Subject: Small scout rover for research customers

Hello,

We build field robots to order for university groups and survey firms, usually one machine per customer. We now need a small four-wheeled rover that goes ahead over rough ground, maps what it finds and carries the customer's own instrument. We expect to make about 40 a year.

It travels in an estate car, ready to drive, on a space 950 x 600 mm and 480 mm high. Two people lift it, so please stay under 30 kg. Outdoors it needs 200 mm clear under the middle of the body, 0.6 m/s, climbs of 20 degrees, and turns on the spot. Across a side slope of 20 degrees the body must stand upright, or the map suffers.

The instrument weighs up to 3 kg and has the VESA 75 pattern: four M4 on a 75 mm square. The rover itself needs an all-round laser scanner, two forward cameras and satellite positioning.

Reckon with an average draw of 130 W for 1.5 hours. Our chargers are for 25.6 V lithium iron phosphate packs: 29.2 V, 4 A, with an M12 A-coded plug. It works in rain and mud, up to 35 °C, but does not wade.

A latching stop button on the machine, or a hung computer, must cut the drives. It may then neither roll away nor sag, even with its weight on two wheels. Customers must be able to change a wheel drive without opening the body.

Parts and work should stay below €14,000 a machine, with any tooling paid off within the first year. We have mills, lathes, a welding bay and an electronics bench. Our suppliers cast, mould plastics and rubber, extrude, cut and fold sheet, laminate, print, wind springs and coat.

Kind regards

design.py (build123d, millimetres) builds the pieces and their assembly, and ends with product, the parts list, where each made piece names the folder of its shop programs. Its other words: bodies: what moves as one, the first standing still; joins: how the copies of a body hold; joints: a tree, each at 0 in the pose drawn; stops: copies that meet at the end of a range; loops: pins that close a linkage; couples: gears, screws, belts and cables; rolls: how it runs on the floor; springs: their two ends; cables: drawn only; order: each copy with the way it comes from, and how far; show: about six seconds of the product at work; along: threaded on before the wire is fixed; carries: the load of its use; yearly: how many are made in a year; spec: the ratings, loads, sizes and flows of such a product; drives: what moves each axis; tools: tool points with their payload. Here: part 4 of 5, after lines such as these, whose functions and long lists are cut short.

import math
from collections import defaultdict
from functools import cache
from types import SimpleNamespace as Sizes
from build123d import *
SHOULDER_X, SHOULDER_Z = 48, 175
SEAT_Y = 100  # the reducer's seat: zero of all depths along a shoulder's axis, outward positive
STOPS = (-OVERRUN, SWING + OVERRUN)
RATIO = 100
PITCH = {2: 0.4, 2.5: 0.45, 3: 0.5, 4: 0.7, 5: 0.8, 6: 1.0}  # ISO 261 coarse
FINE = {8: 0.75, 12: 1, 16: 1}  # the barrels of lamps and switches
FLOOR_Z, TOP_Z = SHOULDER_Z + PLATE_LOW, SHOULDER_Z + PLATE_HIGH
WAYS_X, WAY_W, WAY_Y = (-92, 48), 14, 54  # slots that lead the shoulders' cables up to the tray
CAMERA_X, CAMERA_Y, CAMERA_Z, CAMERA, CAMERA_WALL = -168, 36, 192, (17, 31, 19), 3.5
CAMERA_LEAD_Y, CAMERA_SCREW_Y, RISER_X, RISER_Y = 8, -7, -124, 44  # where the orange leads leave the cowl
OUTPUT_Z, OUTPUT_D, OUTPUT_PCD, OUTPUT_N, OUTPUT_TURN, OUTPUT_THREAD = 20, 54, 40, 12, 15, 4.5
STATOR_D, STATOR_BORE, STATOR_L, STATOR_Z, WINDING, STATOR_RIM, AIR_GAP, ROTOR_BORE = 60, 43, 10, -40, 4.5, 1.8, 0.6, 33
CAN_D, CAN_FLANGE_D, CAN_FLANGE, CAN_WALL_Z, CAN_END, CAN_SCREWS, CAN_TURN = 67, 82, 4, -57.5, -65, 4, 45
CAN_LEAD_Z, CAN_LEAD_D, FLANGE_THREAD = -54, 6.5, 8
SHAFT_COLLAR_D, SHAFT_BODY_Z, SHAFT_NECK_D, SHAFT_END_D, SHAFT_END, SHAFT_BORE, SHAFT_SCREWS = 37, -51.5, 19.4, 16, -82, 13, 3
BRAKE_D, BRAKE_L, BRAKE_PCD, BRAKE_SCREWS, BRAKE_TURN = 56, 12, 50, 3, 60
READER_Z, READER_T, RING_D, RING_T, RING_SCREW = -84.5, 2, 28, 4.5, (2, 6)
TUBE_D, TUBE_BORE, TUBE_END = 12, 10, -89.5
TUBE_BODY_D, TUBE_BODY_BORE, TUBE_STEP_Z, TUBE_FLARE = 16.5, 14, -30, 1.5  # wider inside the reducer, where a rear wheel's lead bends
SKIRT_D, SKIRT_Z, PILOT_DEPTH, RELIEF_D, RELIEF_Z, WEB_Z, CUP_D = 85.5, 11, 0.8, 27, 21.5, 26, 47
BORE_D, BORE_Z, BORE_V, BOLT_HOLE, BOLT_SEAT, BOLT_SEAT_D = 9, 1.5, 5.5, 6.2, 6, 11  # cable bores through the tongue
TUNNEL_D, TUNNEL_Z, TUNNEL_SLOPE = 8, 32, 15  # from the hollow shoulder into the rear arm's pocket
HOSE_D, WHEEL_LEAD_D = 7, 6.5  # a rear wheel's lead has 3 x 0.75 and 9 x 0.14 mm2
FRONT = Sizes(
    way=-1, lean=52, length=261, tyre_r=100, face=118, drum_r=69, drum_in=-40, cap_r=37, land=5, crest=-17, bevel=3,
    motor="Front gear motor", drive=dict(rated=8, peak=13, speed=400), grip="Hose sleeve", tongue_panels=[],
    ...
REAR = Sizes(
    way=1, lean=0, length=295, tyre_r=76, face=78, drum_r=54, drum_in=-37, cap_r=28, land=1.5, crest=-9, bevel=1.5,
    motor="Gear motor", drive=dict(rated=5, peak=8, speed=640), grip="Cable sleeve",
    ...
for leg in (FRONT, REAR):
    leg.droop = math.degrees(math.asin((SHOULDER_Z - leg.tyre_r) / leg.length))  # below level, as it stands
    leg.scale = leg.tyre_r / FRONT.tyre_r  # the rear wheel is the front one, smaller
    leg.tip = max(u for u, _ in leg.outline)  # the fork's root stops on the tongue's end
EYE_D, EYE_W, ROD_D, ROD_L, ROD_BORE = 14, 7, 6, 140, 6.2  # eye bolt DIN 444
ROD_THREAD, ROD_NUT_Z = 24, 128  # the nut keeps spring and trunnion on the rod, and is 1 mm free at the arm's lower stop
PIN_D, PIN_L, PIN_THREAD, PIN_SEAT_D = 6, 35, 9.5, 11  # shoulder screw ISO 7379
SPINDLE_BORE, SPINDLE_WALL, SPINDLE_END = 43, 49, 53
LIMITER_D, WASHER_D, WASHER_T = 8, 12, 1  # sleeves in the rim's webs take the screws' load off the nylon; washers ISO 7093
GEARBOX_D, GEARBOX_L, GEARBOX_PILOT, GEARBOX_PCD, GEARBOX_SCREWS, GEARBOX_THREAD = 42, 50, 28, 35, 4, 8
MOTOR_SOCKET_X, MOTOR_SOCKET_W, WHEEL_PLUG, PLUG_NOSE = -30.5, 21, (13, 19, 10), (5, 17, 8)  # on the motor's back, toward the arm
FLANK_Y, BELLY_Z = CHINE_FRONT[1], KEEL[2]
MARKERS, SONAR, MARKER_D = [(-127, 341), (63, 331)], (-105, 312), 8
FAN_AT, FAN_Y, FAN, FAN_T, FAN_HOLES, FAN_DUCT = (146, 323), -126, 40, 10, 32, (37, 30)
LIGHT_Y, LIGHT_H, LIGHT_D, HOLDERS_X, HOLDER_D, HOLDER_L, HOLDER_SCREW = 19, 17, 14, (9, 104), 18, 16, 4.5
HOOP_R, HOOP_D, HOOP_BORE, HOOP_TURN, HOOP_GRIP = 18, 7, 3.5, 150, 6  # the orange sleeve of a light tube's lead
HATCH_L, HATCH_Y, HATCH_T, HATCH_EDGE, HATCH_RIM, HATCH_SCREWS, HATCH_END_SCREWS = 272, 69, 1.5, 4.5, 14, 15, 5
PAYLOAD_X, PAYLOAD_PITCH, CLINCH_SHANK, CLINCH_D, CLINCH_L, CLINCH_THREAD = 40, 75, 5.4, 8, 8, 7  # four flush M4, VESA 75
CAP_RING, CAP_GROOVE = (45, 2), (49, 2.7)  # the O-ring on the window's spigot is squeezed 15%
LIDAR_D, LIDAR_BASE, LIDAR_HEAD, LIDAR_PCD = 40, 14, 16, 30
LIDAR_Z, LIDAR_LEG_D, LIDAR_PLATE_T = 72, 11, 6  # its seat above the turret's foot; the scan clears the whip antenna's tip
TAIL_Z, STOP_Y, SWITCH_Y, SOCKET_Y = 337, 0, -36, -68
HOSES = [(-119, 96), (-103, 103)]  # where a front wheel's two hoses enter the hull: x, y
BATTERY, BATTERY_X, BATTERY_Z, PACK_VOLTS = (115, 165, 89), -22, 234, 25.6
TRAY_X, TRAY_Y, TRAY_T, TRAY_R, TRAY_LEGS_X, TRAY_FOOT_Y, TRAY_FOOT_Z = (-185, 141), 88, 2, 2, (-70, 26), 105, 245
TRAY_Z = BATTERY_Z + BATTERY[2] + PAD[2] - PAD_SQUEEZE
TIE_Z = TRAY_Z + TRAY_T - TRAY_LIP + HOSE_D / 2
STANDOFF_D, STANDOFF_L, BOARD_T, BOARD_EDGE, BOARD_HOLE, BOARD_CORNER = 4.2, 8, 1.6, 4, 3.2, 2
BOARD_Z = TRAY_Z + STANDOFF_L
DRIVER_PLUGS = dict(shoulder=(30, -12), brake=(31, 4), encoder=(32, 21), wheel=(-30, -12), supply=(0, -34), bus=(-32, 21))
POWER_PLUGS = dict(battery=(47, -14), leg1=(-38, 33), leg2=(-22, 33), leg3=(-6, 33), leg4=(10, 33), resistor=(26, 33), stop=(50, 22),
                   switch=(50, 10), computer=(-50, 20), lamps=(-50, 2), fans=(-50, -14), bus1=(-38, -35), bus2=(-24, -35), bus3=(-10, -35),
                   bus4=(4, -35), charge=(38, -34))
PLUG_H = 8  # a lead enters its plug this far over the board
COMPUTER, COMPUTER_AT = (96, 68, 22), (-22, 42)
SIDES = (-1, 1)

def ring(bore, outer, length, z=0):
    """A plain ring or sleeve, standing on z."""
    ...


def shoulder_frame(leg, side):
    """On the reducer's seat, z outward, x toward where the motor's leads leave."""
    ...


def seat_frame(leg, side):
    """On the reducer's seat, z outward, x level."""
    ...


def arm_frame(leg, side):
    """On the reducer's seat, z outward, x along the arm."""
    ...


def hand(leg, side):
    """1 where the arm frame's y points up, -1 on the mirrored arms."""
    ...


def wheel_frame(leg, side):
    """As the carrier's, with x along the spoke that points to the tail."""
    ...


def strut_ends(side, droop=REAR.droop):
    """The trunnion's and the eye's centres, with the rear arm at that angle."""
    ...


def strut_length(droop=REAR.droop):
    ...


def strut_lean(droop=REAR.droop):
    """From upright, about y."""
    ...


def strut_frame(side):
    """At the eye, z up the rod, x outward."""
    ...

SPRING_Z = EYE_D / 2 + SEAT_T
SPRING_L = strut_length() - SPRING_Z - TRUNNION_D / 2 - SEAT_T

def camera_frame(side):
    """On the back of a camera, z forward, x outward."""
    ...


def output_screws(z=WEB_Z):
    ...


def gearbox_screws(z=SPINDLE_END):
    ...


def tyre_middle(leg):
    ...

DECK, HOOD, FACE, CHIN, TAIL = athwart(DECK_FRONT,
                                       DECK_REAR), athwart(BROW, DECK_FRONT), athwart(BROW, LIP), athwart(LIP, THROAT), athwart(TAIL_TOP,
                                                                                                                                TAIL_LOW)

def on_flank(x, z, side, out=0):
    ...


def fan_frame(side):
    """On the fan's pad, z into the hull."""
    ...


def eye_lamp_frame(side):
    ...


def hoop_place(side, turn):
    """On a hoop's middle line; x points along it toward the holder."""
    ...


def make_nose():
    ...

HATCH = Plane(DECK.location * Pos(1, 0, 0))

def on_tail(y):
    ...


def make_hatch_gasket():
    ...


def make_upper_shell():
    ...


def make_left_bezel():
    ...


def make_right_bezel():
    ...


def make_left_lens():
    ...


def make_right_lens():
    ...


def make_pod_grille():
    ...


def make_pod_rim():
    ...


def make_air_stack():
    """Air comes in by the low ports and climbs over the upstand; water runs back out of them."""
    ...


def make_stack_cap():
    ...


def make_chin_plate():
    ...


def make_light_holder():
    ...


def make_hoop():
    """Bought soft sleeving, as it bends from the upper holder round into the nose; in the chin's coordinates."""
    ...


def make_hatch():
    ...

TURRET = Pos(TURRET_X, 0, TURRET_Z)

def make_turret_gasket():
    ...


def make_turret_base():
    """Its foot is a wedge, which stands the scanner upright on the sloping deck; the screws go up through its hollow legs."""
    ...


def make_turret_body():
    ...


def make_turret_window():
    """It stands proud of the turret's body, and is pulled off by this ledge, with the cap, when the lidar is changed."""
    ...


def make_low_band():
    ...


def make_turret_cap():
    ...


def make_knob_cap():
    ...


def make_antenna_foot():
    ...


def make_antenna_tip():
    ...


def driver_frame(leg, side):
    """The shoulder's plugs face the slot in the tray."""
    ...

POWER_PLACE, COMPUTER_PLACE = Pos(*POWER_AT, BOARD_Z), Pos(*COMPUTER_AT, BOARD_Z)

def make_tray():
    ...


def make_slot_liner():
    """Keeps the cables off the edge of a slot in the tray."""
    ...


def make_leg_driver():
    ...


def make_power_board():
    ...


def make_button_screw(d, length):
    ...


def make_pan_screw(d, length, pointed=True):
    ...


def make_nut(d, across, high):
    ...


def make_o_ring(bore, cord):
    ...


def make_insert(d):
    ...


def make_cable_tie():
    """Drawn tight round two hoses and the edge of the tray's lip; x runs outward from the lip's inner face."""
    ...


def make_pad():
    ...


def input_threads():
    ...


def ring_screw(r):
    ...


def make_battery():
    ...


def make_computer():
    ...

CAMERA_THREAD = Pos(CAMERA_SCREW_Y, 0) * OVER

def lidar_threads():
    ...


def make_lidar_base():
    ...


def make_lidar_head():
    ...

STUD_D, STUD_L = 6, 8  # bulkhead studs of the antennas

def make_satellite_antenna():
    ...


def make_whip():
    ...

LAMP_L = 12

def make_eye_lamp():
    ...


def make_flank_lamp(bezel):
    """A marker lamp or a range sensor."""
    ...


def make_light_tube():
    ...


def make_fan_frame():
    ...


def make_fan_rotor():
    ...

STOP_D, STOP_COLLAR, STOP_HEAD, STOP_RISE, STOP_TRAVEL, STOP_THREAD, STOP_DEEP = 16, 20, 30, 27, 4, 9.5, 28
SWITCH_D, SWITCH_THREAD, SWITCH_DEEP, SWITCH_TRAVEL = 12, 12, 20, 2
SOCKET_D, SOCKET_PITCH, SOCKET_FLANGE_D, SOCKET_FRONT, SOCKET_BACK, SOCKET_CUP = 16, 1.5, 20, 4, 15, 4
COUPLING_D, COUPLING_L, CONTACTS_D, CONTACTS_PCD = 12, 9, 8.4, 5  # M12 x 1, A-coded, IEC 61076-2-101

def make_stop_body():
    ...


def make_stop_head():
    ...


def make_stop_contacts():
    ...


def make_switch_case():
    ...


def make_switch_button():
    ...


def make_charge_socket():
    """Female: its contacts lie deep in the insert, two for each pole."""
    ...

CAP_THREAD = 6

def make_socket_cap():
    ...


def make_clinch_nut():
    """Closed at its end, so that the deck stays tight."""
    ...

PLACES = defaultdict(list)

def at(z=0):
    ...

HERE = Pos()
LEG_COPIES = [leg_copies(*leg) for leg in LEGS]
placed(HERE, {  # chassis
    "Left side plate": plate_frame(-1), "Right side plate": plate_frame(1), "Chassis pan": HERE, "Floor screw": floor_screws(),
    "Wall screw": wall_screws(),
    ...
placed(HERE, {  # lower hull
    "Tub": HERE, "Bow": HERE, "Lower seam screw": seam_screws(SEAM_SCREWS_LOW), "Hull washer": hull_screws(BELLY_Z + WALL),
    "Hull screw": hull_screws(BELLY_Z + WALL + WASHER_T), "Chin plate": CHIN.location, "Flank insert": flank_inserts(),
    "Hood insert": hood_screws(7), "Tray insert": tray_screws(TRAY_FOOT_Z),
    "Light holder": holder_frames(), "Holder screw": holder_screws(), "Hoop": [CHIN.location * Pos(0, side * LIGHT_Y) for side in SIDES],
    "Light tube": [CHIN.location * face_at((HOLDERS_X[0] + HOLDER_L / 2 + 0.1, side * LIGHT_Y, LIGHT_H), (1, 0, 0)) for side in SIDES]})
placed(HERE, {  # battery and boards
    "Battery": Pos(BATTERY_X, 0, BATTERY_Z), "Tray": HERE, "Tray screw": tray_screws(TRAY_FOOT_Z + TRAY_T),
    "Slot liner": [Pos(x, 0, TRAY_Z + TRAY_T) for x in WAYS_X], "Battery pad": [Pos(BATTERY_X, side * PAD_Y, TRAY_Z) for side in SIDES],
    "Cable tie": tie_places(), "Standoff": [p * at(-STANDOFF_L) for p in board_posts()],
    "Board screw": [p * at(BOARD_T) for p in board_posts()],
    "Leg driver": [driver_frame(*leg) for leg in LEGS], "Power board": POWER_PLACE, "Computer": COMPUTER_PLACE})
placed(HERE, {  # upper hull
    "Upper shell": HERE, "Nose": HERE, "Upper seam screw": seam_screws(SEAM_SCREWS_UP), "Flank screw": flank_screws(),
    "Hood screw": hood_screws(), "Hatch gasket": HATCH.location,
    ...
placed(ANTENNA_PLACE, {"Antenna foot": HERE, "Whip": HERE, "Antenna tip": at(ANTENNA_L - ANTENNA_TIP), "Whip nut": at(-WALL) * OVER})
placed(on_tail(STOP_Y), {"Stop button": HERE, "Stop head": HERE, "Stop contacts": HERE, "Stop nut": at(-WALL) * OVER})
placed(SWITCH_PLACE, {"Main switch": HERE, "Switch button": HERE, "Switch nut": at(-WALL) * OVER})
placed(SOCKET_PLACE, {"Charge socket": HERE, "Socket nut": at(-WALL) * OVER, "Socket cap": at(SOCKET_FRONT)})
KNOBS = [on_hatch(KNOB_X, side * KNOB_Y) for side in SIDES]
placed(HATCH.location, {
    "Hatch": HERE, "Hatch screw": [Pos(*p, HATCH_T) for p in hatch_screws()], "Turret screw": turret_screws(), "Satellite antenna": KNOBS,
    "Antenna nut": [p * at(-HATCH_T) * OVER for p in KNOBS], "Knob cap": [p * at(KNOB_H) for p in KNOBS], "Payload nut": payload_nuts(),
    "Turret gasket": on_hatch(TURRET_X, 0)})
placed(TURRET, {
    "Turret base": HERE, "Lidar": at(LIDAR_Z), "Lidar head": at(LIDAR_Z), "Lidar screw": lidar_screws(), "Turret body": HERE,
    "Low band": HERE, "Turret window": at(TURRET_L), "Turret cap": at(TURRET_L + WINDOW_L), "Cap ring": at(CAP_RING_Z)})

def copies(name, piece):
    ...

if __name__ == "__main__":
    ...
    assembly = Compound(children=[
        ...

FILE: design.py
        *copies("Tray insert", make_insert(4)),  # Tray insert
        *copies("Lower seam screw", make_pan_screw(3.5, 13)),  # Lower seam screw
        *copies("Hull washer", ring(4.3, WASHER_D, WASHER_T)),  # Hull washer
        *copies("Hull screw", make_button_screw(4, 14)),  # Hull screw
        *copies("Chin plate", make_chin_plate()),  # Chin plate
        *copies("Light holder", make_light_holder()),  # Light holder
        *copies("Holder screw", make_pan_screw(2.9, 13)),  # Holder screw
        *copies("Hoop", make_hoop()),  # Hoop
        *copies("Light tube", make_light_tube()),  # Light tube
        *copies("Battery", make_battery()),  # Battery
        *copies("Tray", make_tray()),  # Tray
        *copies("Tray screw", make_button_screw(4, 8)),  # Tray screw

        *copies("Slot liner", make_slot_liner()),  # Slot liner
        *copies("Battery pad", make_pad()),  # Battery pad
        *copies("Cable tie", make_cable_tie()),  # Cable tie
        *copies("Standoff", ring(3, STANDOFF_D, STANDOFF_L)),  # Standoff
        *copies("Board screw", make_pan_screw(3, 6, pointed=False)),  # Board screw
        *copies("Leg driver", make_leg_driver()),  # Leg driver
        *copies("Power board", make_power_board()),  # Power board
        *copies("Computer", make_computer()),  # Computer
        *copies("Upper shell", make_upper_shell()),  # Upper shell
        *copies("Nose", make_nose()),  # Nose
        *copies("Upper seam screw", make_pan_screw(3.5, 13)),  # Upper seam screw
        *copies("Flank screw", make_button_screw(3, 8)),  # Flank screw
        *copies("Hood screw", make_button_screw(3, 10)),  # Hood screw
        *copies("Left bezel", make_left_bezel()),  # Left bezel
        *copies("Right bezel", make_right_bezel()),  # Right bezel
        *copies("Left lens", make_left_lens()),  # Left lens
        *copies("Right lens", make_right_lens()),  # Right lens
        *copies("Nose lamp", make_eye_lamp()),  # Nose lamp
        *copies("Marker lamp", make_flank_lamp(11)),  # Marker lamp
        *copies("Range sensor", make_flank_lamp(11.5)),  # Range sensor
        *copies("Flank nut", make_nut(MARKER_D, 10, 2)),  # Flank nut
        *copies("Air stack", make_air_stack()),  # Air stack
        *copies("Stack cap", make_stack_cap()),  # Stack cap
        *copies("Fan", make_fan_frame()),  # Fan
        *copies("Fan rotor", make_fan_rotor()),  # Fan rotor
        *copies("Fan screw", make_pan_screw(2.9, 16)),  # Fan screw
        *copies("Pod grille", make_pod_grille()),  # Pod grille
        *copies("Pod rim", make_pod_rim()),  # Pod rim
        *copies("Antenna foot", make_antenna_foot()),  # Antenna foot
        *copies("Whip", make_whip()),  # Whip
        *copies("Antenna tip", make_antenna_tip()),  # Antenna tip
        *copies("Whip nut", make_nut(STUD_D, 10, 3.2)),  # Whip nut
        *copies("Stop button", make_stop_body()),  # Stop button
        *copies("Stop head", make_stop_head()),  # Stop head
        *copies("Stop contacts", make_stop_contacts()),  # Stop contacts
        *copies("Stop nut", make_nut(STOP_D, 19, 4)),  # Stop nut
        *copies("Main switch", make_switch_case()),  # Main switch
        *copies("Switch button", make_switch_button()),  # Switch button
        *copies("Switch nut", make_nut(SWITCH_D, 14, 2.5)),  # Switch nut
        *copies("Charge socket", make_charge_socket()),  # Charge socket
        *copies("Socket nut", make_nut(SOCKET_D, 19, 3)),  # Socket nut
        *copies("Socket cap", make_socket_cap()),  # Socket cap
        *copies("Hatch", make_hatch()),  # Hatch
        *copies("Hatch gasket", make_hatch_gasket()),  # Hatch gasket
        *copies("Payload nut", make_clinch_nut()),  # Payload nut
        *copies("Hatch screw", make_pan_screw(2.9, 9.5)),  # Hatch screw
        *copies("Turret base", make_turret_base()),  # Turret base
        *copies("Turret gasket", make_turret_gasket()),  # Turret gasket
        *copies("Turret screw", make_pan_screw(2.9, 9.5)),  # Turret screw
        *copies("Lidar", make_lidar_base()),  # Lidar
        *copies("Lidar head", make_lidar_head()),  # Lidar head
        *copies("Lidar screw", make_pan_screw(3, 8, pointed=False)),  # Lidar screw
        *copies("Turret body", make_turret_body()),  # Turret body
        *copies("Turret window", make_turret_window()),  # Turret window
        *copies("Low band", make_low_band()),  # Low band
        *copies("Turret cap", make_turret_cap()),  # Turret cap
        *copies("Cap ring", make_o_ring(*CAP_RING)),  # Cap ring
        *copies("Satellite antenna", make_satellite_antenna()),  # Satellite antenna
        *copies("Antenna nut", make_nut(STUD_D, 10, 3.2)),  # Antenna nut
        *copies("Knob cap", make_knob_cap()),  # Knob cap
    ])


# ================================================================ pieces
ALLOY, HARD_ALLOY, SHEET, NYLON, ACETAL = "aluminium 6061-T6", "aluminium 7075-T6", "aluminium 5052-H32", "PA12", "acetal (POM)"
ORANGE, LIGHT_GREY, DARK_GREY, BLACK = "#f7821e plastic", "#c3c6c6 plastic", "#5c5d5b plastic", "#2c2c2e plastic"
ORANGE_METAL, BLACK_METAL, BLACKENED = "#f7821e paint", "#2c2c2e paint", "blackened steel"
LINED_STEEL = "mild steel strip with sintered bronze and PTFE lining"
REDUCER = "strain wave reducer, hollow unit 17, 100 to 1, 24 N m, bore 19"
MOTOR = "frameless torque motor 60 x 10, bore 33, 0.5 N m, Hall sensors"
BRAKE = "thin spring-applied brake 0.6 N m, 24 V 5 W, bore 16 with a flat, 56 x 12"
GEAR_MOTOR = "brushless gear motor 24 V 90 W, planetary gearbox 42, 28 to 1, with brake, encoder and socket, IP54"
FRONT_GEAR_MOTOR = "brushless gear motor 24 V 90 W, planetary gearbox 42, 45 to 1, with brake, encoder and socket, IP54"
THIN_BEARING = "thin section bearing 50 x 65 x 7, radial, clearance C3, 6.1 kN"
LARGE_WASHER = "large or penny washer ISO7093 M4, 12 x 1, zinc steel"
AXIAL_FAN = "axial fan 40 x 40 x 10, 24 V, 11 m3/h"
STOP_BUTTON = "latching mushroom emergency stop, M16 barrel, 1 NC, 3 A"
PUSH_SWITCH = "sealed on-off push switch, M12 barrel, 3 A 36 V DC"
LIDAR = "scanning lidar 40 x 31 with its own motor, 12 m, 5 V 1.5 W"


def made(folder, material, finish, **more):
    return {"folder": folder, "material": material, "finish": finish, **more}


def stock(name, finish=None):
    return {"bought": name} | ({"finish": finish} if finish else {})


def unit(name, material, finish, grams, **more):
    return {"bought": name, "material": material, "finish": finish, "grams": grams, **more}


def xyz(place):
    """A place's origin, or a vector, as a list."""
    return [round(v, 4) for v in (place.position if isinstance(place, Location) else Vector(place))]


def way_of(place, local=(0, 0, 1)):
    """One of a place's directions, as a list."""
    return xyz((place * Pos(*local)).position - place.position)


def threads(places, d, depth, male=False, pitch=None):
    return [{"male": male, "d": d, "pitch": pitch or (PITCH | FINE)[d], "from": xyz(p), "to": xyz(p * at(-depth))} for p in places]


BARREL = threads([HERE], MARKER_D, LAMP_L, male=True)
PIECES = {
    "Left side plate": made("left_side_plate", ALLOY, BLACK_METAL),
    "Right side plate": made("right_side_plate", ALLOY, BLACK_METAL),
    "Stop pin": unit("hardened dowel pin 6 m6 x 20, steel, ISO 8734", "hardened steel, 60 HRC", "ground steel", 4.44),
    "Chassis pan": made("chassis_pan", SHEET, BLACK_METAL),
    "Floor screw": stock("ISO7380 M4x12"),
    "Wall screw": stock("ISO7380 M4x12"),
    "Saddle": made("saddle", SHEET, BLACK_METAL),
    "Saddle screw": stock("ISO7380 M4x12"),
    "Grommet": unit("rubber grommet for a 20 mm hole, 20 x 15, 3 mm panel", "rubber", "black rubber", 2.17, flexible=True),
    "Heat sink": made("heat_sink", ALLOY, ORANGE_METAL),
    "Brake resistor": unit("wirewound resistor in an aluminium case, 10 ohm, 50 W", "aluminium", "brass", 30),
    "Sink screw": stock("ISO4762 M3x10"),
    "Cowl": made("cowl", NYLON, BLACK),
    "Cowl screw": stock("TAPPING 2.9x9.5"),
    "Camera": unit("USB camera module 31 x 19, 5 V 1 W", "aluminium", "black plastic", 18, threads=threads([CAMERA_THREAD], 3, 6)),
    "Camera screw": stock("ISO7380 M3x8"),
    "Reducer housing": unit(REDUCER, "alloy steel", "grey steel", 680),
    "Reducer output": unit(REDUCER, "bearing steel", "bright steel", 200, threads=threads(output_screws(OUTPUT_Z), 3, OUTPUT_THREAD)),
    "Reducer input": unit(REDUCER, "alloy steel", "bright steel", 120, threads=threads(input_threads(), 3, OUTPUT_THREAD)),
    "Flange screw": stock("ISO4762 M3x14"),
    "Motor can": made("motor_can", ALLOY, "aluminium"),
    "Can screw": stock("ISO4762 M3x10"),
    "Stator": unit(MOTOR, "laminated silicon steel", "steel", 67.9),
    "Windings": unit(MOTOR, "copper, potted", "copper", 70),
    "Hall board": unit("Hall sensor board for a 60 mm stator, 5 V", "FR4", "green", 2.4),  # the motor comes with it bonded on
    "Rotor": unit(MOTOR, "steel ring with neodymium magnets", "nickel", 53.6),
    "Rotor shaft": made("rotor_shaft", HARD_ALLOY, "aluminium"),
    "Rotor screw": stock("ISO4762 M3x20"),
    "Rotor bearing outer": stock("BEARING 6803"),
    "Rotor bearing inner": stock("BEARING 6803"),
    "Wave washer": unit("wave spring washer for bearing 6000, 25.6 x 21.4 x 0.3, 40 N", "spring steel", "bright steel", 0.365, flexible=True),
    "Tube bush": unit("wrapped composite bush 12 x 14 x 10", LINED_STEEL, "tin-plated steel", 3.06),
    "Brake": unit(BRAKE, "steel", "blackened steel", 120),
    "Brake disc": unit(BRAKE, "steel", "steel", 20),
    "Encoder reader": unit("dual magnetic encoder reader 56, absolute 17 bit, 5 V 0.5 W", "FR4", "green", 10),
    "Motor ring": unit("encoder magnet ring 28 on a steel hub, bore 16", "steel", "dark grey steel", 13,
                       threads=threads([ring_screw(RING_D / 2)], RING_SCREW[0], (RING_D - SHAFT_END_D) / 2)),
    "Motor ring screw": stock("ISO4026 M2x6"),
    "Output ring": unit("encoder magnet ring 28 on a steel hub, bore 12", "steel", "dark grey steel", 16,
                        threads=threads([ring_screw(RING_D / 2)], RING_SCREW[0], (RING_D - TUBE_D) / 2)),
    "Output ring screw": stock("ISO4026 M2x6"),
    "Brake screw": stock("ISO4762 M2.5x25"),
    "Encoder tube": made("encoder_tube", ALLOY, "aluminium"),
    "Tube screw": stock("ISO4762 M2.5x5"),
    "Front left arm": made("front_left_arm", ALLOY, ORANGE_METAL),
    "Front right arm": made("front_right_arm", ALLOY, ORANGE_METAL),
    "Rear left arm": made("rear_left_arm", ALLOY, ORANGE_METAL),
    "Rear right arm": made("rear_right_arm", ALLOY, ORANGE_METAL),
    "Output screw": stock("ISO4762 M3x10"),
    "Hub ring": made("hub_ring", ACETAL, BLACK),
    "Hub cap": made("hub_cap", ALLOY, ORANGE_METAL),
    "Hub cap screw": stock("ISO10642 M2.5x12"),
    "Front arm cover": made("front_arm_cover", SHEET, ORANGE_METAL),
    "Rear arm cover": made("rear_arm_cover", SHEET, ORANGE_METAL),
    "Cover screw": stock("ISO7380 M3x6"),
    "Trunnion bush": unit("flanged composite bush 12 x 14 x 12, flange 20", LINED_STEEL, "tin-plated steel", 4.88),
    "Trunnion": made("trunnion", HARD_ALLOY, ORANGE_METAL),
    "Trunnion circlip": unit("shaft circlip DIN 471 12 x 1, groove 11.5 x 1.1", "spring steel", BLACKENED, 0.5, flexible=True),
    "Rod guide": made("rod_guide", ACETAL, BLACK),
    # The eye bolt's eye is reamed to order
    "Eye bolt": unit("eye bolt DIN 444 B M6 x 140, eye 8 H7", "steel", BLACKENED, 34,
                     threads=threads([at(ROD_L)], ROD_D, ROD_THREAD, male=True)),
    "Rod nut": stock("ISO7040 M6"),
    "Eye bush": unit("wrapped composite bush 6 x 8 x 6", LINED_STEEL, "tin-plated steel", 0.99),
    "Spring seat": made("spring_seat", ACETAL, BLACK),
    "Strut spring": made("strut_spring", "spring steel", ORANGE_METAL),
    "Eye spacer": made("eye_spacer", ACETAL, BLACK),
    "Eye pin": unit("shoulder screw 6 x 35, M5, ISO 7379, 12.9", "alloy steel 12.9", BLACKENED, 11.5,
                    threads=threads([at(-2.4)], 5, PIN_THREAD - 2.4, male=True)),
    "Front carrier": made("front_carrier", ALLOY, ORANGE_METAL),
    "Rear carrier": made("rear_carrier", ALLOY, ORANGE_METAL),
    "Front fork bolt": stock("ISO4762 M6x45"),
    "Rear fork bolt": stock("ISO4762 M6x35"),
    "Cable sleeve": unit("cable sleeve 6.5 x 9 x 13, neoprene", "rubber", "black rubber", 0.55),
    "Hose sleeve": unit("cable sleeve 7 x 9 x 13, neoprene", "rubber", "black rubber", 0.45),
    "Spindle": made("spindle", HARD_ALLOY, "aluminium"),
    "Spindle screw": stock("ISO4762 M4x14"),
    "Gear motor": unit(GEAR_MOTOR, "steel", "grey steel", 720, threads=threads(gearbox_screws(SPINDLE_WALL), 4, GEARBOX_THREAD)),
    "Gear motor shaft": unit(GEAR_MOTOR, "steel", "bright steel", 26),
    "Front gear motor": unit(FRONT_GEAR_MOTOR, "steel", "grey steel", 720, threads=threads(gearbox_screws(SPINDLE_WALL), 4, GEARBOX_THREAD)),
    "Front gear motor shaft": unit(FRONT_GEAR_MOTOR, "steel", "bright steel", 26),
    "Wheel plug": unit("sealed keyed plug of the gear motor's lead, 12 contacts, 8 A", "TPE", "black rubber", 5),
    "Gearbox screw": stock("ISO7380 M4x10"),
    "Key": unit("parallel key DIN6885 A 4 x 4 x 14, steel C45", "steel C45", "bright steel", 1.65),
    "Wheel bearing inner": unit(THIN_BEARING, "bearing steel", "ground steel", 20.7),
    "Wheel bearing outer": unit(THIN_BEARING, "bearing steel", "ground steel", 30.5),
    "Bearing spacer": made("bearing_spacer", ALLOY, "aluminium"),
    "Spindle circlip": unit("constant-section shaft circlip 50 x 2 without lugs, wall 4.5, groove 47 x 2.15", "spring steel", BLACKENED, 11,
                            flexible=True),
    "Seal": unit("rotary shaft seal 55 x 68 x 8, type AS, nbr", "rubber", "black rubber", 20),
    "Hub sleeve": made("hub_sleeve", ALLOY, "aluminium"),
    "Drive flange": made("drive_flange", HARD_ALLOY, "aluminium"),
    "Front drum": made("front_drum", NYLON, ORANGE),
    "Front drum cap": made("front_drum_cap", NYLON, BLACK),
    "Front inner rim": made("front_inner_rim", NYLON, ORANGE),
    "Front outer rim": made("front_outer_rim", NYLON, ORANGE),
    "Front tyre": made("front_tyre", "rubber NR", "#3c3c3e rubber"),  # 60 Shore A, as the rear one
    "Front foam": made("front_foam", "foam", "dark grey foam"),
    "Front disc": made("front_disc", NYLON, LIGHT_GREY),
    "Front star": made("front_star", NYLON, ORANGE),
    "Front centre cap": made("front_centre_cap", NYLON, BLACK),
    "Rear drum": made("rear_drum", NYLON, ORANGE),
    "Rear drum cap": made("rear_drum_cap", NYLON, BLACK),
    "Rear inner rim": made("rear_inner_rim", NYLON, ORANGE),
    "Rear outer rim": made("rear_outer_rim", NYLON, ORANGE),
    "Rear tyre": made("rear_tyre", "rubber NR", "#3c3c3e rubber"),
    "Rear foam": made("rear_foam", "foam", "dark grey foam"),
    "Rear disc": made("rear_disc", NYLON, LIGHT_GREY),
    "Rear star": made("rear_star", NYLON, ORANGE),
    "Rear centre cap": made("rear_centre_cap", NYLON, BLACK),
    "Drum screw": stock("TAPPING 2.9x13"),
    "Drum cap screw": stock("TAPPING 2.2x6.5", BLACKENED),
    "Rim sleeve": unit("aluminium round spacer M4 x 6, plain, outside 8", "aluminium", "plain aluminium", 0.58),
    "Rim washer": unit(LARGE_WASHER, "mild steel", "zinc steel", 0.77),
    "Rim screw": stock("ISO4762 M4x20"),
    "Centre insert": stock("INSERT M4x6"),
    "Centre screw": stock("ISO10642 M4x12"),
    "Tub": made("tub", NYLON, DARK_GREY),
    "Bow": made("bow", NYLON, DARK_GREY),
    "Flank insert": stock("INSERT M3x6"),
    "Hood insert": stock("INSERT M3x6"),
    "Tray insert": stock("INSERT M4x6"),
    "Lower seam screw": stock("TAPPING 3.5x13"),
    "Hull washer": unit(LARGE_WASHER, "mild steel", "zinc steel", 0.77),
    "Hull screw": stock("ISO7380 M4x14"),
    "Chin plate": made("chin_plate", SHEET, "#8e908f paint"),
    "Light holder": made("light_holder", NYLON, BLACK),
    "Holder screw": stock("TAPPING 2.9x13"),
    "Hoop": unit("silicone sleeving 7 x 3.5, orange, 53 long", "silicone", "#f7821e rubber", 1.8),
    "Light tube": unit("LED light tube 14 x 79, green, 24 V 1 W", "PC", "#86b8ac plastic", 10),
    "Battery": unit("LiFePO4 battery pack 25.6 V 9.6 Ah, 30 A, with protection board and thermistor", "ABS", "blue plastic", 2300),
    "Tray": made("tray", SHEET, "aluminium"),
    "Tray screw": stock("ISO7380 M4x8"),
    "Slot liner": made("slot_liner", NYLON, "white plastic"),
    "Battery pad": unit("self-adhesive EPDM foam strip 100 x 15 x 3", "foam", "black foam", 0.6),
    "Cable tie": unit("cable tie 2.5 x 100, nylon, 80 N", "pa66", "natural white nylon", 0.3, flexible=True),
    "Standoff": stock("STANDOFF M3x8"),
    "Board screw": stock("ISO7045 M3x6"),
    "Leg driver": made("leg_driver", "FR4", "green"),
    "Power board": made("power_board", "FR4", "green"),
    "Computer": unit("single-board computer 96 x 68 with CAN, radio, satellite receiver and inertial unit, 5 V 7 W", "FR4", "black plastic",
                     130),
    "Upper shell": made("upper_shell", NYLON, LIGHT_GREY),
    "Nose": made("nose", NYLON, LIGHT_GREY),
    "Upper seam screw": stock("TAPPING 3.5x13"),
    "Flank screw": stock("ISO7380 M3x8", BLACKENED),
    "Hood screw": stock("ISO7380 M3x10", BLACKENED),
    "Left bezel": made("left_bezel", NYLON, BLACK),
    "Right bezel": made("right_bezel", NYLON, BLACK),
    "Left lens": made("left_lens", "PETG", "#8f1f2c plastic"),
    "Right lens": made("right_lens", "PETG", "#8f1f2c plastic"),
    "Nose lamp": unit("LED lamp 6 mm, red, 24 V 0.4 W", "PC", "red plastic", 1),
    "Marker lamp": unit("LED marker lamp, M8 x 0.75 barrel, amber, 24 V 0.4 W", "PC", "#d8c43c plastic", 2, threads=BARREL),
    "Range sensor": unit("infrared range sensor, M8 x 0.75 barrel, 5 V 0.1 W", "PC", "black plastic", 2, threads=BARREL),
    "Flank nut": unit("thin panel nut M8x0.75, hexagon 10, 2 thick, brass", "brass", "nickel", 0.69, threads=threads([at(2)], MARKER_D, 2)),
    "Air stack": made("air_stack", NYLON, BLACK),
    "Stack cap": made("stack_cap", NYLON, ORANGE),
    "Fan": unit(AXIAL_FAN, "pbt, glass-filled", "black plastic", 10),
    "Fan rotor": unit(AXIAL_FAN, "pbt, glass-filled", "dark grey plastic", 6.8),
    "Fan screw": stock("TAPPING 2.9x16"),
    "Pod grille": made("pod_grille", NYLON, BLACK),
    "Pod rim": made("pod_rim", NYLON, ORANGE),
    "Antenna foot": made("antenna_foot", NYLON, BLACK),
    "Whip": unit("whip antenna 2.4 GHz with an M6 stud", "TPE", "#b4b6b6 plastic", 12, threads=threads([HERE], STUD_D, STUD_L, male=True)),
    "Antenna tip": made("antenna_tip", NYLON, ORANGE),
    "Whip nut": stock("ISO4035 M6"),
    "Stop button": unit(STOP_BUTTON, "pa6", "black plastic", 5, threads=threads([HERE], STOP_D, STOP_THREAD, male=True)),
    "Stop head": unit(STOP_BUTTON, "pa6", "red plastic", 6),
    "Stop contacts": unit(STOP_BUTTON, "pa6", "grey plastic", 5),
    "Stop nut": unit("panel nut M16 x 1, plastic", "pa6", "grey plastic", 1.5, threads=threads([at(4)], STOP_D, 4)),
    "Main switch": unit(PUSH_SWITCH, "stainless steel", "steel", 9, threads=threads([HERE], SWITCH_D, SWITCH_THREAD, male=True)),
    "Switch button": unit(PUSH_SWITCH, "stainless steel", "steel", 2),
    "Switch nut": unit("panel nut M12 x 1", "brass", "nickel", 1.2, threads=threads([at(2.5)], SWITCH_D, 2.5)),
    "Charge socket": unit("circular connector M12 A, 4 pins, panel, front mount, 250 V, 4 A", "brass", "nickel", 20.8,
                          threads=threads([HERE], SOCKET_D, SOCKET_BACK, male=True, pitch=SOCKET_PITCH)
                          + threads([at(SOCKET_FRONT)], COUPLING_D, COUPLING_L)),
    "Socket nut": unit("panel nut M16 x 1.5", "brass", "nickel", 2.8, threads=threads([at(3)], SOCKET_D, 3, pitch=SOCKET_PITCH)),
    "Socket cap": unit("sealing screw cap for an M12 socket", "pa6", "black plastic", 1.8,
                       threads=threads([HERE], COUPLING_D, CAP_THREAD, male=True)),
    "Hatch": made("hatch", SHEET, "#c3c6c6 paint"),
    "Hatch gasket": unit("self-adhesive EPDM foam strip 4 x 3, 720 long", "foam", "black foam", 1.2),
    "Payload nut": unit("closed-end self-clinching nut M4, knurled, for 1.5 mm sheet", "mild steel", "zinc steel", 2.7,
                        threads=threads([at(HATCH_T - 0.1)], 4, CLINCH_THREAD)),
    "Hatch screw": stock("TAPPING 2.9x9.5", BLACKENED),
    "Turret base": made("turret_base", NYLON, ORANGE),
    "Turret gasket": unit("self-adhesive EPDM foam strip 4 x 3, 151 long", "foam", "black foam", 0.3),
    "Turret screw": stock("TAPPING 2.9x9.5"),
    "Lidar": unit(LIDAR, "PC", "black plastic", 30, threads=threads(lidar_threads(), 3, 5)),
    "Lidar head": unit(LIDAR, "PC", "black plastic", 18),
    "Lidar screw": stock("ISO7045 M3x8"),
    "Turret body": made("turret_body", NYLON, LIGHT_GREY),
    "Turret window": made("turret_window", "acrylic", BLACK),  # the black grade that passes infrared
    "Low band": made("low_band", NYLON, BLACK),
    "Turret cap": made("turret_cap", NYLON, ORANGE),
    "Cap ring": stock("ORING 45x2"),
    "Satellite antenna": unit("satellite patch antenna 26 x 8 with an M6 stud", "ABS", "black plastic", 14,
                              threads=threads([HERE], STUD_D, STUD_L, male=True)),
    "Antenna nut": stock("ISO4035 M6"),
    "Knob cap": made("knob_cap", NYLON, ORANGE),
}


def named(*pieces):
    """All copies of these pieces."""
    return [f"{name}-{k + 1}" for name in pieces for k in range(len(PLACES[name]))]


def flat(names):
    return [copy for group in names.values() for copy in group]


def finder(leg):
    """Gives one leg's copies of the pieces named; a piece of the front or the rear goes by its plain name."""
    known = leg.fixed | leg.rotor | leg.arm | leg.wheel | leg.trunnion | leg.rod
    return lambda *pieces: [copy for name in pieces
                            for copy in known.get(name) or known.get(f"{leg.end} {name}") or known[f"{leg.name} {name}"]]


# ================================================================ mechanism
BODIES, JOINS, JOINTS, ENDS, COUPLES, DRIVES, LOOPS, SPRINGS = {"frame": named("Chassis pan")}, [], [], [], [], [], [], []


def hinge(name, on_body, place, axis=None, **more):
    JOINTS.append({"name": name, "type": "hinge", "on": on_body, "moves": more.pop("moves", name), "at": xyz(place),
                   "axis": axis or way_of(place), **more})


def join(how, *pairs):
    """Each pair is two lists of copies, joined one to one, or all to a single one."""
    for these, those in pairs:
        JOINS.extend([this, those[k * len(those) // len(these)], how] for k, this in enumerate(these))


for copies_of in LEG_COPIES:
    leg, side, name, own = copies_of.leg, copies_of.side, copies_of.name.lower(), finder(copies_of)
    BODIES |= {f"{name} arm": flat(copies_of.arm), f"{name} rotor": flat(copies_of.rotor), f"{name} wheel": flat(copies_of.wheel)}
    down = [0, leg.way, 0]  # a positive angle lowers the wheel
    ends, plate = [round(stop - leg.droop, 1) for stop in STOPS], named(f"{'Left' if side < 0 else 'Right'} side plate")
    hinge(f"{name} shoulder", "frame", seat_frame(leg, side), down, moves=f"{name} arm", range=ends)
    ENDS += [{"joint": f"{name} shoulder", "at": end, "between": own("arm", "Stop pin")} for end in ends]
    hinge(f"{name} rotor", "frame", seat_frame(leg, side) * at(STATOR_Z), down)
    hinge(f"{name} wheel", f"{name} arm", wheel_frame(leg, side) * at(tyre_middle(leg)), [0, -1, 0])
    COUPLES.append({"follows": f"{name} rotor", "drive": f"{name} shoulder", "ratio": -RATIO,
                    "between": own("Reducer input", "Reducer output"), "unit": True})
    DRIVES.append({"joint": f"{name} shoulder", "by": own("Stator", "Rotor"), "rated": 24, "peak": 54, "speed": 30, "brake": True})
    DRIVES.append({"joint": f"{name} wheel", "by": own(leg.motor, f"{leg.motor} shaft"), **leg.drive, "brake": True})
    join("glue", (own("Stator"), own("Motor can")), (own("Hall board"), own("Windings")), (own("Rotor"), own("Rotor shaft")),
         (own("inner rim", "outer rim"), own("tyre")))
    join("press", (own("Rotor bearing inner", "Tube bush"), own("Rotor shaft")), (own("Wheel bearing outer", "Seal"), own("Hub sleeve")),
         (own("Stop pin"), plate), (own(leg.grip), own("arm")), (own("Wheel plug"), own(leg.motor)), (own("Centre insert"), own("outer rim")))
    if leg is REAR:
        lug, eye = strut_ends(side)
        strut = strut_frame(side)
        BODIES |= {f"{name} trunnion": flat(copies_of.trunnion), f"{name} rod": flat(copies_of.rod)}
        hinge(f"{name} trunnion", "frame", lug, [0, 1, 0], range=[round(strut_lean(droop) - strut_lean(), 1) for droop in STOPS])
        JOINTS.append({"name": f"{name} rod", "type": "slide", "on": f"{name} trunnion", "moves": f"{name} rod", "at": xyz(lug),
                       "axis": way_of(strut, (0, 0, -1)),
                       "range": [round(strut_length(droop) - strut_length(), 1) for droop in STOPS]})
        LOOPS.append({"between": [f"{name} rod", f"{name} arm"], "at": xyz(eye), "axis": [0, 1, 0]})
        SPRINGS.append({"copy": own("Strut spring")[0], "from": [f"{name} rod", xyz(strut * at(SPRING_Z))],
                        "to": [f"{name} trunnion", xyz(strut * at(SPRING_Z + SPRING_L))]})
        join("press", (own("Trunnion bush"), plate), (own("Rod guide"), own("Trunnion")), (own("Eye bush"), own("Eye bolt")))

BODIES |= {"scanner": named("Lidar head"), "left fan": ["Fan rotor-1"], "right fan": ["Fan rotor-2"], "stop": named("Stop head"),
           "switch": named("Switch button")}
hinge("scanner", "frame", TURRET * at(LIDAR_Z + LIDAR_BASE))
hinge("left fan", "frame", fan_frame(-1) * at(FAN_T / 2))
hinge("right fan", "frame", fan_frame(1) * at(FAN_T / 2))
for name, y, travel, pair in (("stop", STOP_Y, STOP_TRAVEL, ("Stop head", "Stop button")),
                              ("switch", SWITCH_Y, SWITCH_TRAVEL, ("Switch button", "Main switch"))):
    JOINTS.append({"name": name, "type": "slide", "on": "frame", "moves": name, "at": xyz(on_tail(y)), "axis": [-1, 0, 0],
                   "range": [0, travel], "holds_by": named(*pair)})
DRIVES.append({"joint": "scanner", "by": named("Lidar", "Lidar head"), "rated": 0.003, "peak": 0.008, "speed": 3600})
join("press", (named("Standoff"), named("Tray")), (named("Hoop"), named("Light holder")[::2]), (named("Payload nut"), named("Hatch")),
     (named("Turret body", "Turret window"), named("Cap ring")), (named("Flank insert", "Tray insert"), named("Tub")),
     (named("Hood insert"), named("Bow")))
join("tie", (named("Cable tie"), named("Tray")))
join("snap", (named("Grommet"), named("Chassis pan")))
join("glue", (named("Left bezel", "Right bezel", "Nose lamp"), named("Nose")),
     (named("Left lens", "Right lens"), named("Left bezel", "Right bezel")),
     (named("Air stack", "Pod grille", "Hatch gasket"), named("Upper shell")), (named("Stack cap"), named("Air stack")),
     (named("Pod rim"), named("Pod grille")), (named("Antenna tip"), named("Whip")), (named("Knob cap"), named("Satellite antenna")),
     (named("Slot liner", "Battery pad"), named("Tray")), (named("Turret base", "Low band"), named("Turret body")),
     (named("Turret cap"), named("Turret window")), (named("Turret gasket"), named("Turret base")))


# ================================================================ order of assembly
def put(names, way=None, travel=40):
    return {"put": names} | ({"from": xyz(way), "travel": travel} if way else {})


def group(name, steps, way=None, travel=40):
    """What is built aside, and then put in."""
    return [{"group": name, "steps": steps}, put([f"@{name}"], way, travel)]


def each(names, local=(0, 0, 1), travel=30):
    """Copies that come in along their own axes."""
    ways = defaultdict(list)
    for copy in names:
        piece, number = copy.rsplit("-", 1)
        ways[tuple(way_of(PLACES[piece][int(number) - 1], local))].append(copy)
    return [put(some, way, travel) for way, some in ways.items()]


def from_within(names, move, aside):
    """Down through the hatchway, aft, and then into the shell's wall."""
    return {"put": names, "path": [list(move), [-110, aside, 0], [0, 0, 150]]}


ABOVE, BELOW, AHEAD, BEHIND = (0, 0, 1), (0, 0, -1), (-1, 0, 0), (1, 0, 0)


def strut_steps(leg):
    """The strut is a captive unit. It goes in with the arm at its lower stop, where the spring is all but free."""
    own, out, name, strut = finder(leg), (0, leg.side, 0), leg.name.lower(), strut_frame(leg.side)
    along, across_it = way_of(strut), way_of(strut, (0, -leg.side, 0))
    steps = [put(own("Eye bolt")), put(own("Eye bush"), out, 20), put(own("Spring seat"), along, 150), put(own("Strut spring"), along, 150),
             *group(f"{name} trunnion", [put(own("Trunnion")), put(own("Rod guide"), Vector(along) * -1, 30)], along, 90),
             *each(own("Rod nut"))]
    swing = {"turn": {"at": xyz(strut_ends(leg.side)[0]), "axis": [0, 1, 0], "angle": -35}}
    return [put(own("Trunnion bush"), out, 60), {"group": f"{name} strut", "steps": steps}, put([f"@{name} strut"], out, 70) | swing,
            put(own("Trunnion circlip"), (0, -leg.side, 0), 20), put(own("Eye spacer"), across_it, 50), put(own("Eye pin"), out, 60)]


def shoulder_steps(leg):
    """A wheel's lead is laid in the loose arm before the cover goes on, and a rear one through the tube before the hub is capped."""
    own, out, inside, name = finder(leg), (0, leg.side, 0), (0, -leg.side, 0), leg.name.lower()
    arm_steps = [put(own("arm")), put(own(leg.leg.grip), way_of(arm_frame(leg.leg, leg.side), (1, 0, 0))), put(own("arm cover"), inside, 30),
                 *each(own("Cover screw"))]
    can_steps = [put(own("Motor can")), put(own("Wave washer"), out, 50),
                 *group(f"{name} stator", [put(own("Stator", "Windings")), put(own("Hall board"), inside, 20)], out, 50)]
    return [put(own("Stop pin"), out, 30), put(own("Reducer housing", "Reducer output", "Reducer input"), out, 60),
            *each(own("Flange screw")),
            *group(f"{name} rotor", [put(own("Rotor shaft")), put(own("Tube bush"), out), put(own("Rotor"), inside, 50)], inside, 40),
            *each(own("Rotor screw"), travel=60), put(own("Rotor bearing outer", "Rotor bearing inner"), inside, 30),
            *group(f"{name} can", can_steps, inside, 70), *each(own("Can screw"), travel=70), put(own("Brake", "Brake disc"), inside, 30),
            put(own("Motor ring"), inside, 20), *each(own("Motor ring screw")), put(own("Encoder reader"), inside, 20),
            *each(own("Brake screw"), travel=40), *group(f"{name} arm", arm_steps, out, 60), *each(own("Output screw")),
            put(own("Encoder tube"), out, 130), *each(own("Tube screw")),
            put(own("Output ring"), inside, 20), *each(own("Output ring screw")),
            put(own("Hub ring"), out, 20), put(own("Hub cap"), out, 20), *each(own("Hub cap screw")),
            *(strut_steps(leg) if leg.leg is REAR else [])]


def wheel_steps(leg):
    own, out, inside, name, motor = finder(leg), (0, leg.side, 0), (0, -leg.side, 0), leg.name.lower(), leg.leg.motor
    (inner, outer), along = zip(own("Wheel bearing outer"), own("Wheel bearing inner")), way_of(arm_frame(leg.leg, leg.side), (1, 0, 0))
    drive = [put(own("Spindle")),
             *group(f"{name} hub", [put(own("Hub sleeve")), put(list(inner), inside, 30), put(own("Bearing spacer"), out, 40),
                                    put(list(outer), out, 30), put(own("Seal"), inside, 20)], out, 60),
             put(own("Spindle circlip"), out, 20),
             *group(f"{name} gear motor", [put(own(motor, f"{motor} shaft")), *each(own("Key"), travel=40)], inside, 80),
             *each(own("Gearbox screw")), put(own("carrier"), inside, 50), *each(own("Spindle screw"), travel=50),
             put(own("Drive flange"), out, 20)]
    wheel = [put(own("tyre")), put(own("foam"), out, 110),  # the foam is folded and tucked in through the bead
             put(own("inner rim"), inside, 90), put(own("outer rim"), out, 70), put(own("Centre insert"), out, 20)]
    return [*group(f"{name} drive", drive, along, 120), *each(own("fork bolt"), travel=60),
            {"put": own("Wheel plug"), "path": [xyz(Vector(along) * -7), xyz(Vector(inside) * 30)]}, put(own("drum"), inside, 50),
            *each(own("Drum screw"), travel=90), put(own("drum cap"), inside, 20), *each(own("Drum cap screw")),
            *group(f"{name} wheel", wheel, out, 90), put(own("Rim sleeve"), out, 70), put(own("Rim washer"), out, 70),
            *each(own("Rim screw"), travel=80), put(own("disc"), out, 20), put(own("star"), out, 20), put(own("centre cap"), out, 20),
            *each(own("Centre screw"))]


def light_steps(k):
    (upper, lower), along = named("Light holder")[2 * k:2 * k + 2], CHIN.x_dir
    return group(f"light {k + 1}", [put([f"Light tube-{k + 1}"]), put([upper], along * -1, 20), put([lower], along, 20)], CHIN.z_dir, 40)


def side_steps(side, plate):
    shoulders = [step for leg in LEG_COPIES if leg.side == side for step in shoulder_steps(leg)]
    return group(plate.lower(), [put(named(plate)), *shoulders], (0, side, 0), 120)


CHASSIS_STEPS = [
    put(named("Chassis pan")), put(named("Grommet"), AHEAD), put(named("Heat sink"), AHEAD), put(named("Brake resistor"), ABOVE, 110),
    *each(named("Sink screw")), *group("cowl", [put(named("Cowl")), *each(named("Camera")), *each(named("Camera screw"))], AHEAD),
    *each(named("Cowl screw")), *side_steps(-1, "Left side plate"), *side_steps(1, "Right side plate"),
    *each(named("Floor screw", "Wall screw")), put(named("Saddle"), ABOVE, 80), *each(named("Saddle screw"))]
LOWER_HULL_STEPS = [
    put(named("Tub")), *each(named("Flank insert", "Tray insert")),
    *group("bow", [put(named("Bow")), *each(named("Hood insert")), put(named("Chin plate"), CHIN.z_dir), *light_steps(0), *light_steps(1),
                   *each(named("Holder screw"))], AHEAD),
    *each(named("Lower seam screw"))]
TRAY_STEPS = [put(named("Tray")), put(named("Standoff"), BELOW, 100), put(named("Battery pad"), BELOW, 100),
              put(named("Slot liner"), ABOVE), put(named("Leg driver", "Power board", "Computer"), ABOVE), *each(named("Board screw"))]
NOSE_STEPS = [
    put(named("Nose")), put(named("Left bezel", "Right bezel"), AHEAD, 110), *each(named("Nose lamp")),
    put(named("Left lens", "Right lens"), AHEAD),
    *each(named("Antenna foot")), *each(named("Whip"), travel=50), *each(named("Whip nut")), *each(named("Antenna tip"))]
UPPER_HULL_STEPS = [
    put(named("Upper shell")), *group("nose", NOSE_STEPS, AHEAD), *each(named("Upper seam screw")),
    *each(named("Marker lamp", "Range sensor", "Air stack")),
    *[{"put": named("Flank nut")[3 * k:3 * k + 3], "path": [[0, -25 * side, 0], [0, 0, -130]]} for k, side in enumerate(SIDES)],
    *each(named("Stack cap")), *[from_within([f"Fan-{k + 1}", f"Fan rotor-{k + 1}"], (0, -70 * side, 0), -40 * side)
                                 for k, side in enumerate(SIDES)], *each(named("Fan screw")),
    *[put([f"{piece}-{k + 1}"], (0, side, 0)) for k, side in enumerate(SIDES) for piece in ("Pod grille", "Pod rim")],
    put(named("Stop button", "Stop head"), BEHIND), put(named("Main switch", "Switch button"), BEHIND), put(named("Charge socket"), BEHIND),
    *[from_within(named(piece), (-40, 0, 0), -y) for piece, y in (("Stop nut", STOP_Y), ("Stop contacts", STOP_Y), ("Switch nut", SWITCH_Y),
                                                                  ("Socket nut", SOCKET_Y))],
    *each(named("Socket cap", "Hatch gasket"))]
TURRET_STEPS = [
    put(named("Turret base")), put(named("Lidar", "Lidar head"), ABOVE), *each(named("Lidar screw"), travel=90),
    put(named("Turret gasket"), HATCH.z_dir * -1),
    *group("turret body", [put(named("Turret body")), put(named("Cap ring"), ABOVE, 10)], ABOVE, 120), put(named("Low band"), ABOVE, 120),
    *group("turret cap", [put(named("Turret window")), put(named("Turret cap"), ABOVE)], ABOVE)]
HATCH_STEPS = [
    put(named("Hatch")), put(named("Payload nut"), HATCH.z_dir * -1), *group("turret", TURRET_STEPS, HATCH.z_dir),
    *each(named("Turret screw", "Satellite antenna")), *each(named("Antenna nut", "Knob cap"))]
ORDER = [
    *CHASSIS_STEPS, *[step for leg in LEG_COPIES for step in wheel_steps(leg)], *group("lower hull", LOWER_HULL_STEPS, ABOVE, 100),
    put(named("Hull washer"), ABOVE, 140), *each(named("Hull screw")), put(named("Battery"), ABOVE, 140),
    *group("tray", TRAY_STEPS, ABOVE, 140), *each(named("Tray screw")), {"put": named("Cable tie"), "in_place": "tied"},
    {"group": "upper hull", "steps": UPPER_HULL_STEPS},
    {"put": ["@upper hull"], "path": [[0, 0, 55], [15, 0, 0], [0, 0, 100]]},  # its tail hooks under the tray
    *each(named("Flank screw", "Hood screw")), {"put": named("Hoop"), "in_place": "threaded"},
    *group("hatch", HATCH_STEPS, HATCH.z_dir, 60), *each(named("Hatch screw"))]

# PACK, 25.6 V, 30 A: battery -> two leads -> power board, behind a 30 A fuse.
# CHARGE, 29.2 V, 4 A: charge socket -> charge lead -> plug, 5 A fuse and blocking diode on the power board -> battery. The socket is dead.
# DRIVE, 25.6 V, 27 A peak: PACK through the main relay. It feeds only the motors' bridges, by one lead and 10 A fuse to each leg driver.
#   A chopper puts braking current into the resistor.
# RUN, 25.6 V, 2 A: PACK through a 3 A fuse and a second relay, and by the bus leads to the leg drivers' controllers and all eight brakes.
#   A turning motor cannot feed it, so the brakes close when it drops.
# Both relays' coils run through main switch, stop button and the watchdog's transistor. At a start the watchdog fills DRIVE through a
#   switched resistor, and a comparator lets the relays close at 88% of PACK. After a stop or a lost pulse they stay open until a new start.
# AUX, 25.6 V, 1 A: PACK through a 2 A fuse and the main switch. It feeds the 5 V converter, the two fans (fan leads)
#   and the eight lamps (one chain a side, whose last link runs through the orange hoop).
# +5V, 2.2 A of 3 A: converter on the power board. It feeds the computer (computer lead, with CAN, the watchdog's pulses and the stop's
#   state), and through it the sensors.
# Each leg driver has two three-phase bridges with shunts, two brake outputs and its own 5 V; CAN comes by its bus lead.
#   Shoulder: motor lead (3 x 0.5 mm2 for the phases, Hall sensors), brake lead, encoder lead.
#   Wheel: phases, brake, Hall sensors and encoder, with a plug at the motor and one at the driver;
#   two hoses to a front wheel, one lead through the hollow shoulder to a rear one.
# On the computer's own sockets: two cameras, lidar, two range sensors, two satellite antennas and the whip.
BEND = 3.2  # least radius of a bend, in diameters
LOOP_X, LOOP_H, HOSE_RISE_X = -20, 45, -135  # a front hose slides 60 mm as its arm swings; a loop beside the tray takes that up
LOOM_Z = BOARD_Z + 26  # the lowest of the leads that arch over the boards

def cable(d, colour, *corners):
    """Straight from corner to corner, and round each. A corner is a point of the frame, or (body, point)."""
    bodies, points = zip(*[(c[0], Vector(c[1])) if isinstance(tuple(c)[0], str) else ("frame", Vector(c)) for c in corners])
    ways = [(b - a).normalized() for a, b in zip(points, points[1:])]
    through = [[bodies[0], xyz(points[0]), xyz(ways[0])]]
    for body, corner, before, after in zip(bodies[1:], points[1:], ways, ways[1:]):
        reach = BEND * d * math.tan(math.radians(before.get_angle(after)) / 2)
        through += [[body, xyz(corner - before * reach), xyz(before)], [body, xyz(corner + after * reach), xyz(after)]]
    return {"d": d, "finish": f"{colour} rubber", "through": through + [[bodies[-1], xyz(points[-1]), xyz(ways[-1])]]}


def spot(place, *local):
    return (place * Pos(*local)).position


def over(point, level):
    return Vector(point).X, Vector(point).Y, LOOM_Z + level


def into(plug, level):
    """The last two corners of a lead that comes down into a plug."""
    return over(plug, level), plug


def jumper(d, colour, a, b, level):
    return cable(d, colour, *into(a, level)[::-1], *into(b, level))


def power_plug(name, aside=0):
    return spot(POWER_PLACE, *POWER_PLUGS[name], BOARD_T + PLUG_H) + Vector(0, aside)


def computer_plug(k):
    return spot(COMPUTER_PLACE, (COMPUTER[0] / 2 - 15) * (1 if k > 5 else -1), 8 * (k % 6) - 20, BOARD_T + COMPUTER[2] / 2)


def leg_cables(k, leg, side):
    arm_body, way_x, shoulder, up = f"{LEG_COPIES[k].name.lower()} arm", WAYS_X[leg is REAR], shoulder_frame(leg, side), hand(leg, side)
    plug = {name: spot(driver_frame(leg, side), *place, BOARD_T + PLUG_H) for name, place in DRIVER_PLUGS.items()}
    slant = (-way_x - SHOULDER_X) / math.sin(math.radians(leg.lean)) if leg.lean else 0  # from a front shoulder to its slot

    def on_arm(u, v, z):
        return arm_body, spot(arm_frame(leg, side), u, up * v, z)

    def to_motor(v):
        return on_arm(leg.length + MOTOR_SOCKET_X - WHEEL_PLUG[0], v, BORE_Z)

    leads = [jumper(4, "red", power_plug(f"leg{k + 1}"), plug["supply"], SUPPLY_LEVELS[k]),
             jumper(3.5, "blue", power_plug(f"bus{k + 1}"), plug["bus"], BUS_LEVELS[k])]
    for name, d, r, z, level, bow in (("shoulder", 5, STATOR_D / 2 - STATOR_RIM, CAN_LEAD_Z, MOTOR_LEVELS[k], MOTOR_BOWS[k]),
                                      ("brake", 3, BRAKE_D / 2, CAN_END - BRAKE_L / 2, -4, (0, 0)),
                                      ("encoder", 3, BRAKE_D / 2, READER_Z + READER_T / 2, -4 + 14 * (side * leg.way < 0), (0, 0))):
        start = spot(shoulder, r, 0, z)
        leads.append(cable(d, "grey", start, *([spot(shoulder, slant, 0, z)] if slant else []),
                           *([(way_x, start.Y, BOARD_Z)] if any(bow) else []), over(Vector(way_x, start.Y) + bow, level),
                           *into(plug[name], level)))
    if leg is FRONT:
        for (x, y), v, z, u, aside, level in zip(HOSES, (BORE_V, -BORE_V), (9, 18), (74, 70), (-1, 1), (10, 20)):
            end, tied, low = plug["wheel"] + Vector(0, -4 * side * aside), side * (TRAY_Y + HOSE_D * (1 + aside / 2)), TIE_Z - LOOP_H
            leads.append(cable(HOSE_D, "black", *into(end, level)[::-1], over((HOSE_RISE_X, tied), level), (HOSE_RISE_X, tied, TIE_Z),
                               (LOOP_X, tied, TIE_Z), (LOOP_X, side * y, low), (x, side * y, low), (x, side * y, BELLY_Z - 4),
                               on_arm(u, v, z), on_arm(102, v, BORE_Z), to_motor(v)))
    else:
        drop, aside = math.tan(math.radians(TUNNEL_SLOPE)), (WHEEL_LEAD_D - TUBE_BODY_BORE) / 2
        low = Vector(SHOULDER_X, 0, SHOULDER_Z - (TUBE_BORE - WHEEL_LEAD_D) / 2)  # the two leads pass each other between the tubes
        leads.append(cable(WHEEL_LEAD_D, "black", *into(plug["wheel"], 18)[::-1], over((way_x, 6 * side), 18), (way_x, 6 * side, TOP_Z),
                           low + Vector(10 * side, 0, 28), low, low + Vector(0, side * (SEAT_Y + TUBE_STEP_Z)), on_arm(aside, 0, 0),
                           on_arm(aside, 0, TUNNEL_Z + (CUP_D / 2 - aside) * drop), on_arm(60, 0, TUNNEL_Z - (60 - CUP_D / 2) * drop),
                           on_arm(78, -7, 14), on_arm(112, -BORE_V, BORE_Z), to_motor(-BORE_V)))
    return leads


def side_cables(k, side):
    """Lamps, sensors, fan and antenna of one side."""
    front, rear, sonar = [on_flank(x, z, side, -LAMP_L) for x, z in (*MARKERS, SONAR)]
    lamp, knob = eye_lamp_frame(side) * at(-LAMP_L), HATCH.location * KNOBS[k]
    hoop = [hoop_place(side, turn) for turn in range(HOOP_TURN, -1, -15)]
    camera, fan, level = camera_frame(side), spot(fan_frame(side), -FAN / 2, 0, FAN_T / 2), LAMP_LEVELS[k]
    return [
        cable(2.5, "black", *into(power_plug("lamps", 1.5 * side), level)[::-1], over(spot(rear, 1.5, 0, -14), level),
              spot(rear, 1.5, 0, -14), spot(rear, 1.5, 0, 0)),
        cable(2.5, "black", spot(rear, -1.5, 0, 0), spot(rear, -1.5, 0, -10), spot(front, 1.5, 0, -10), spot(front, 1.5, 0, 0)),
        cable(2.5, "black", spot(front, -1.5, 0, 0), spot(front, -1.5, 0, -20), (-182, side * 100, 345), (-200, side * 42, 359),
              spot(lamp, 0, 0, -22) + Vector(0, 0, 1.4), lamp.position + Vector(0, 0, 1.4)),
        cable(2.5, "black", lamp.position - Vector(0, 0, 1.4), spot(lamp, 0, 0, -14) - Vector(0, 0, 1.4), spot(hoop[0], -15, 0, 0),
              *[p.position for p in hoop], spot(hoop[-1], HOLDER_L / 2, 0, 0)),
        cable(2.5, "black", *into(power_plug("fans", 1.5 * side), FAN_LEVELS[k])[::-1], over(fan - Vector(14, 8 * side), FAN_LEVELS[k]),
              fan - Vector(14, 0), fan),
        cable(2.5, "grey", sonar.position, spot(sonar, 0, 0, -10), (SONAR[0] + 20, side * 108, BOARD_Z),
              over((SONAR[0] + 25, side * 100), SONAR_LEVELS[k]), *into(computer_plug(3 + k), SONAR_LEVELS[k])),
        cable(2.5, "black", spot(knob, 0, 0, -STUD_L), spot(knob, 0, 0, -22), over(computer_plug(7 + 2 * k), 34), computer_plug(7 + 2 * k)),
        cable(5, ORANGE_LEAD, spot(camera, CAMERA_LEAD_Y, 0, 0), (RISER_X, side * RISER_Y, CAMERA_Z), (RISER_X, side * RISER_Y, 258),
              (WAYS_X[0], 9 * side, 304), over((WAYS_X[0], 9 * side), CAMERA_LEVELS[k]), *into(computer_plug(1 + k), CAMERA_LEVELS[k]))]


ORANGE_LEAD = "#f7821e"
SUPPLY_LEVELS, BUS_LEVELS, LAMP_LEVELS = (16, 12, 26, 18), (26, 0, 14, 4), (0, 16)  # the leads cross each other at these heights
MOTOR_LEVELS, MOTOR_BOWS = (16, 30, 20, 16), ((15, 0), (0, 13), (0, -13), (-15, 0))  # these leads bow away from their plugs first
FAN_LEVELS, SONAR_LEVELS, CAMERA_LEVELS = (10, 16), (22, 20), (20, 4)
PACK_LEVEL, TAIL_LEVEL, COMPUTER_LEVEL, RESISTOR_LEVEL, CHARGE_LEVEL = -4, 26, 0, 6, 0
PACK_X, PACK_Z = BATTERY_X + BATTERY[0] / 2, TRAY_Z - 22
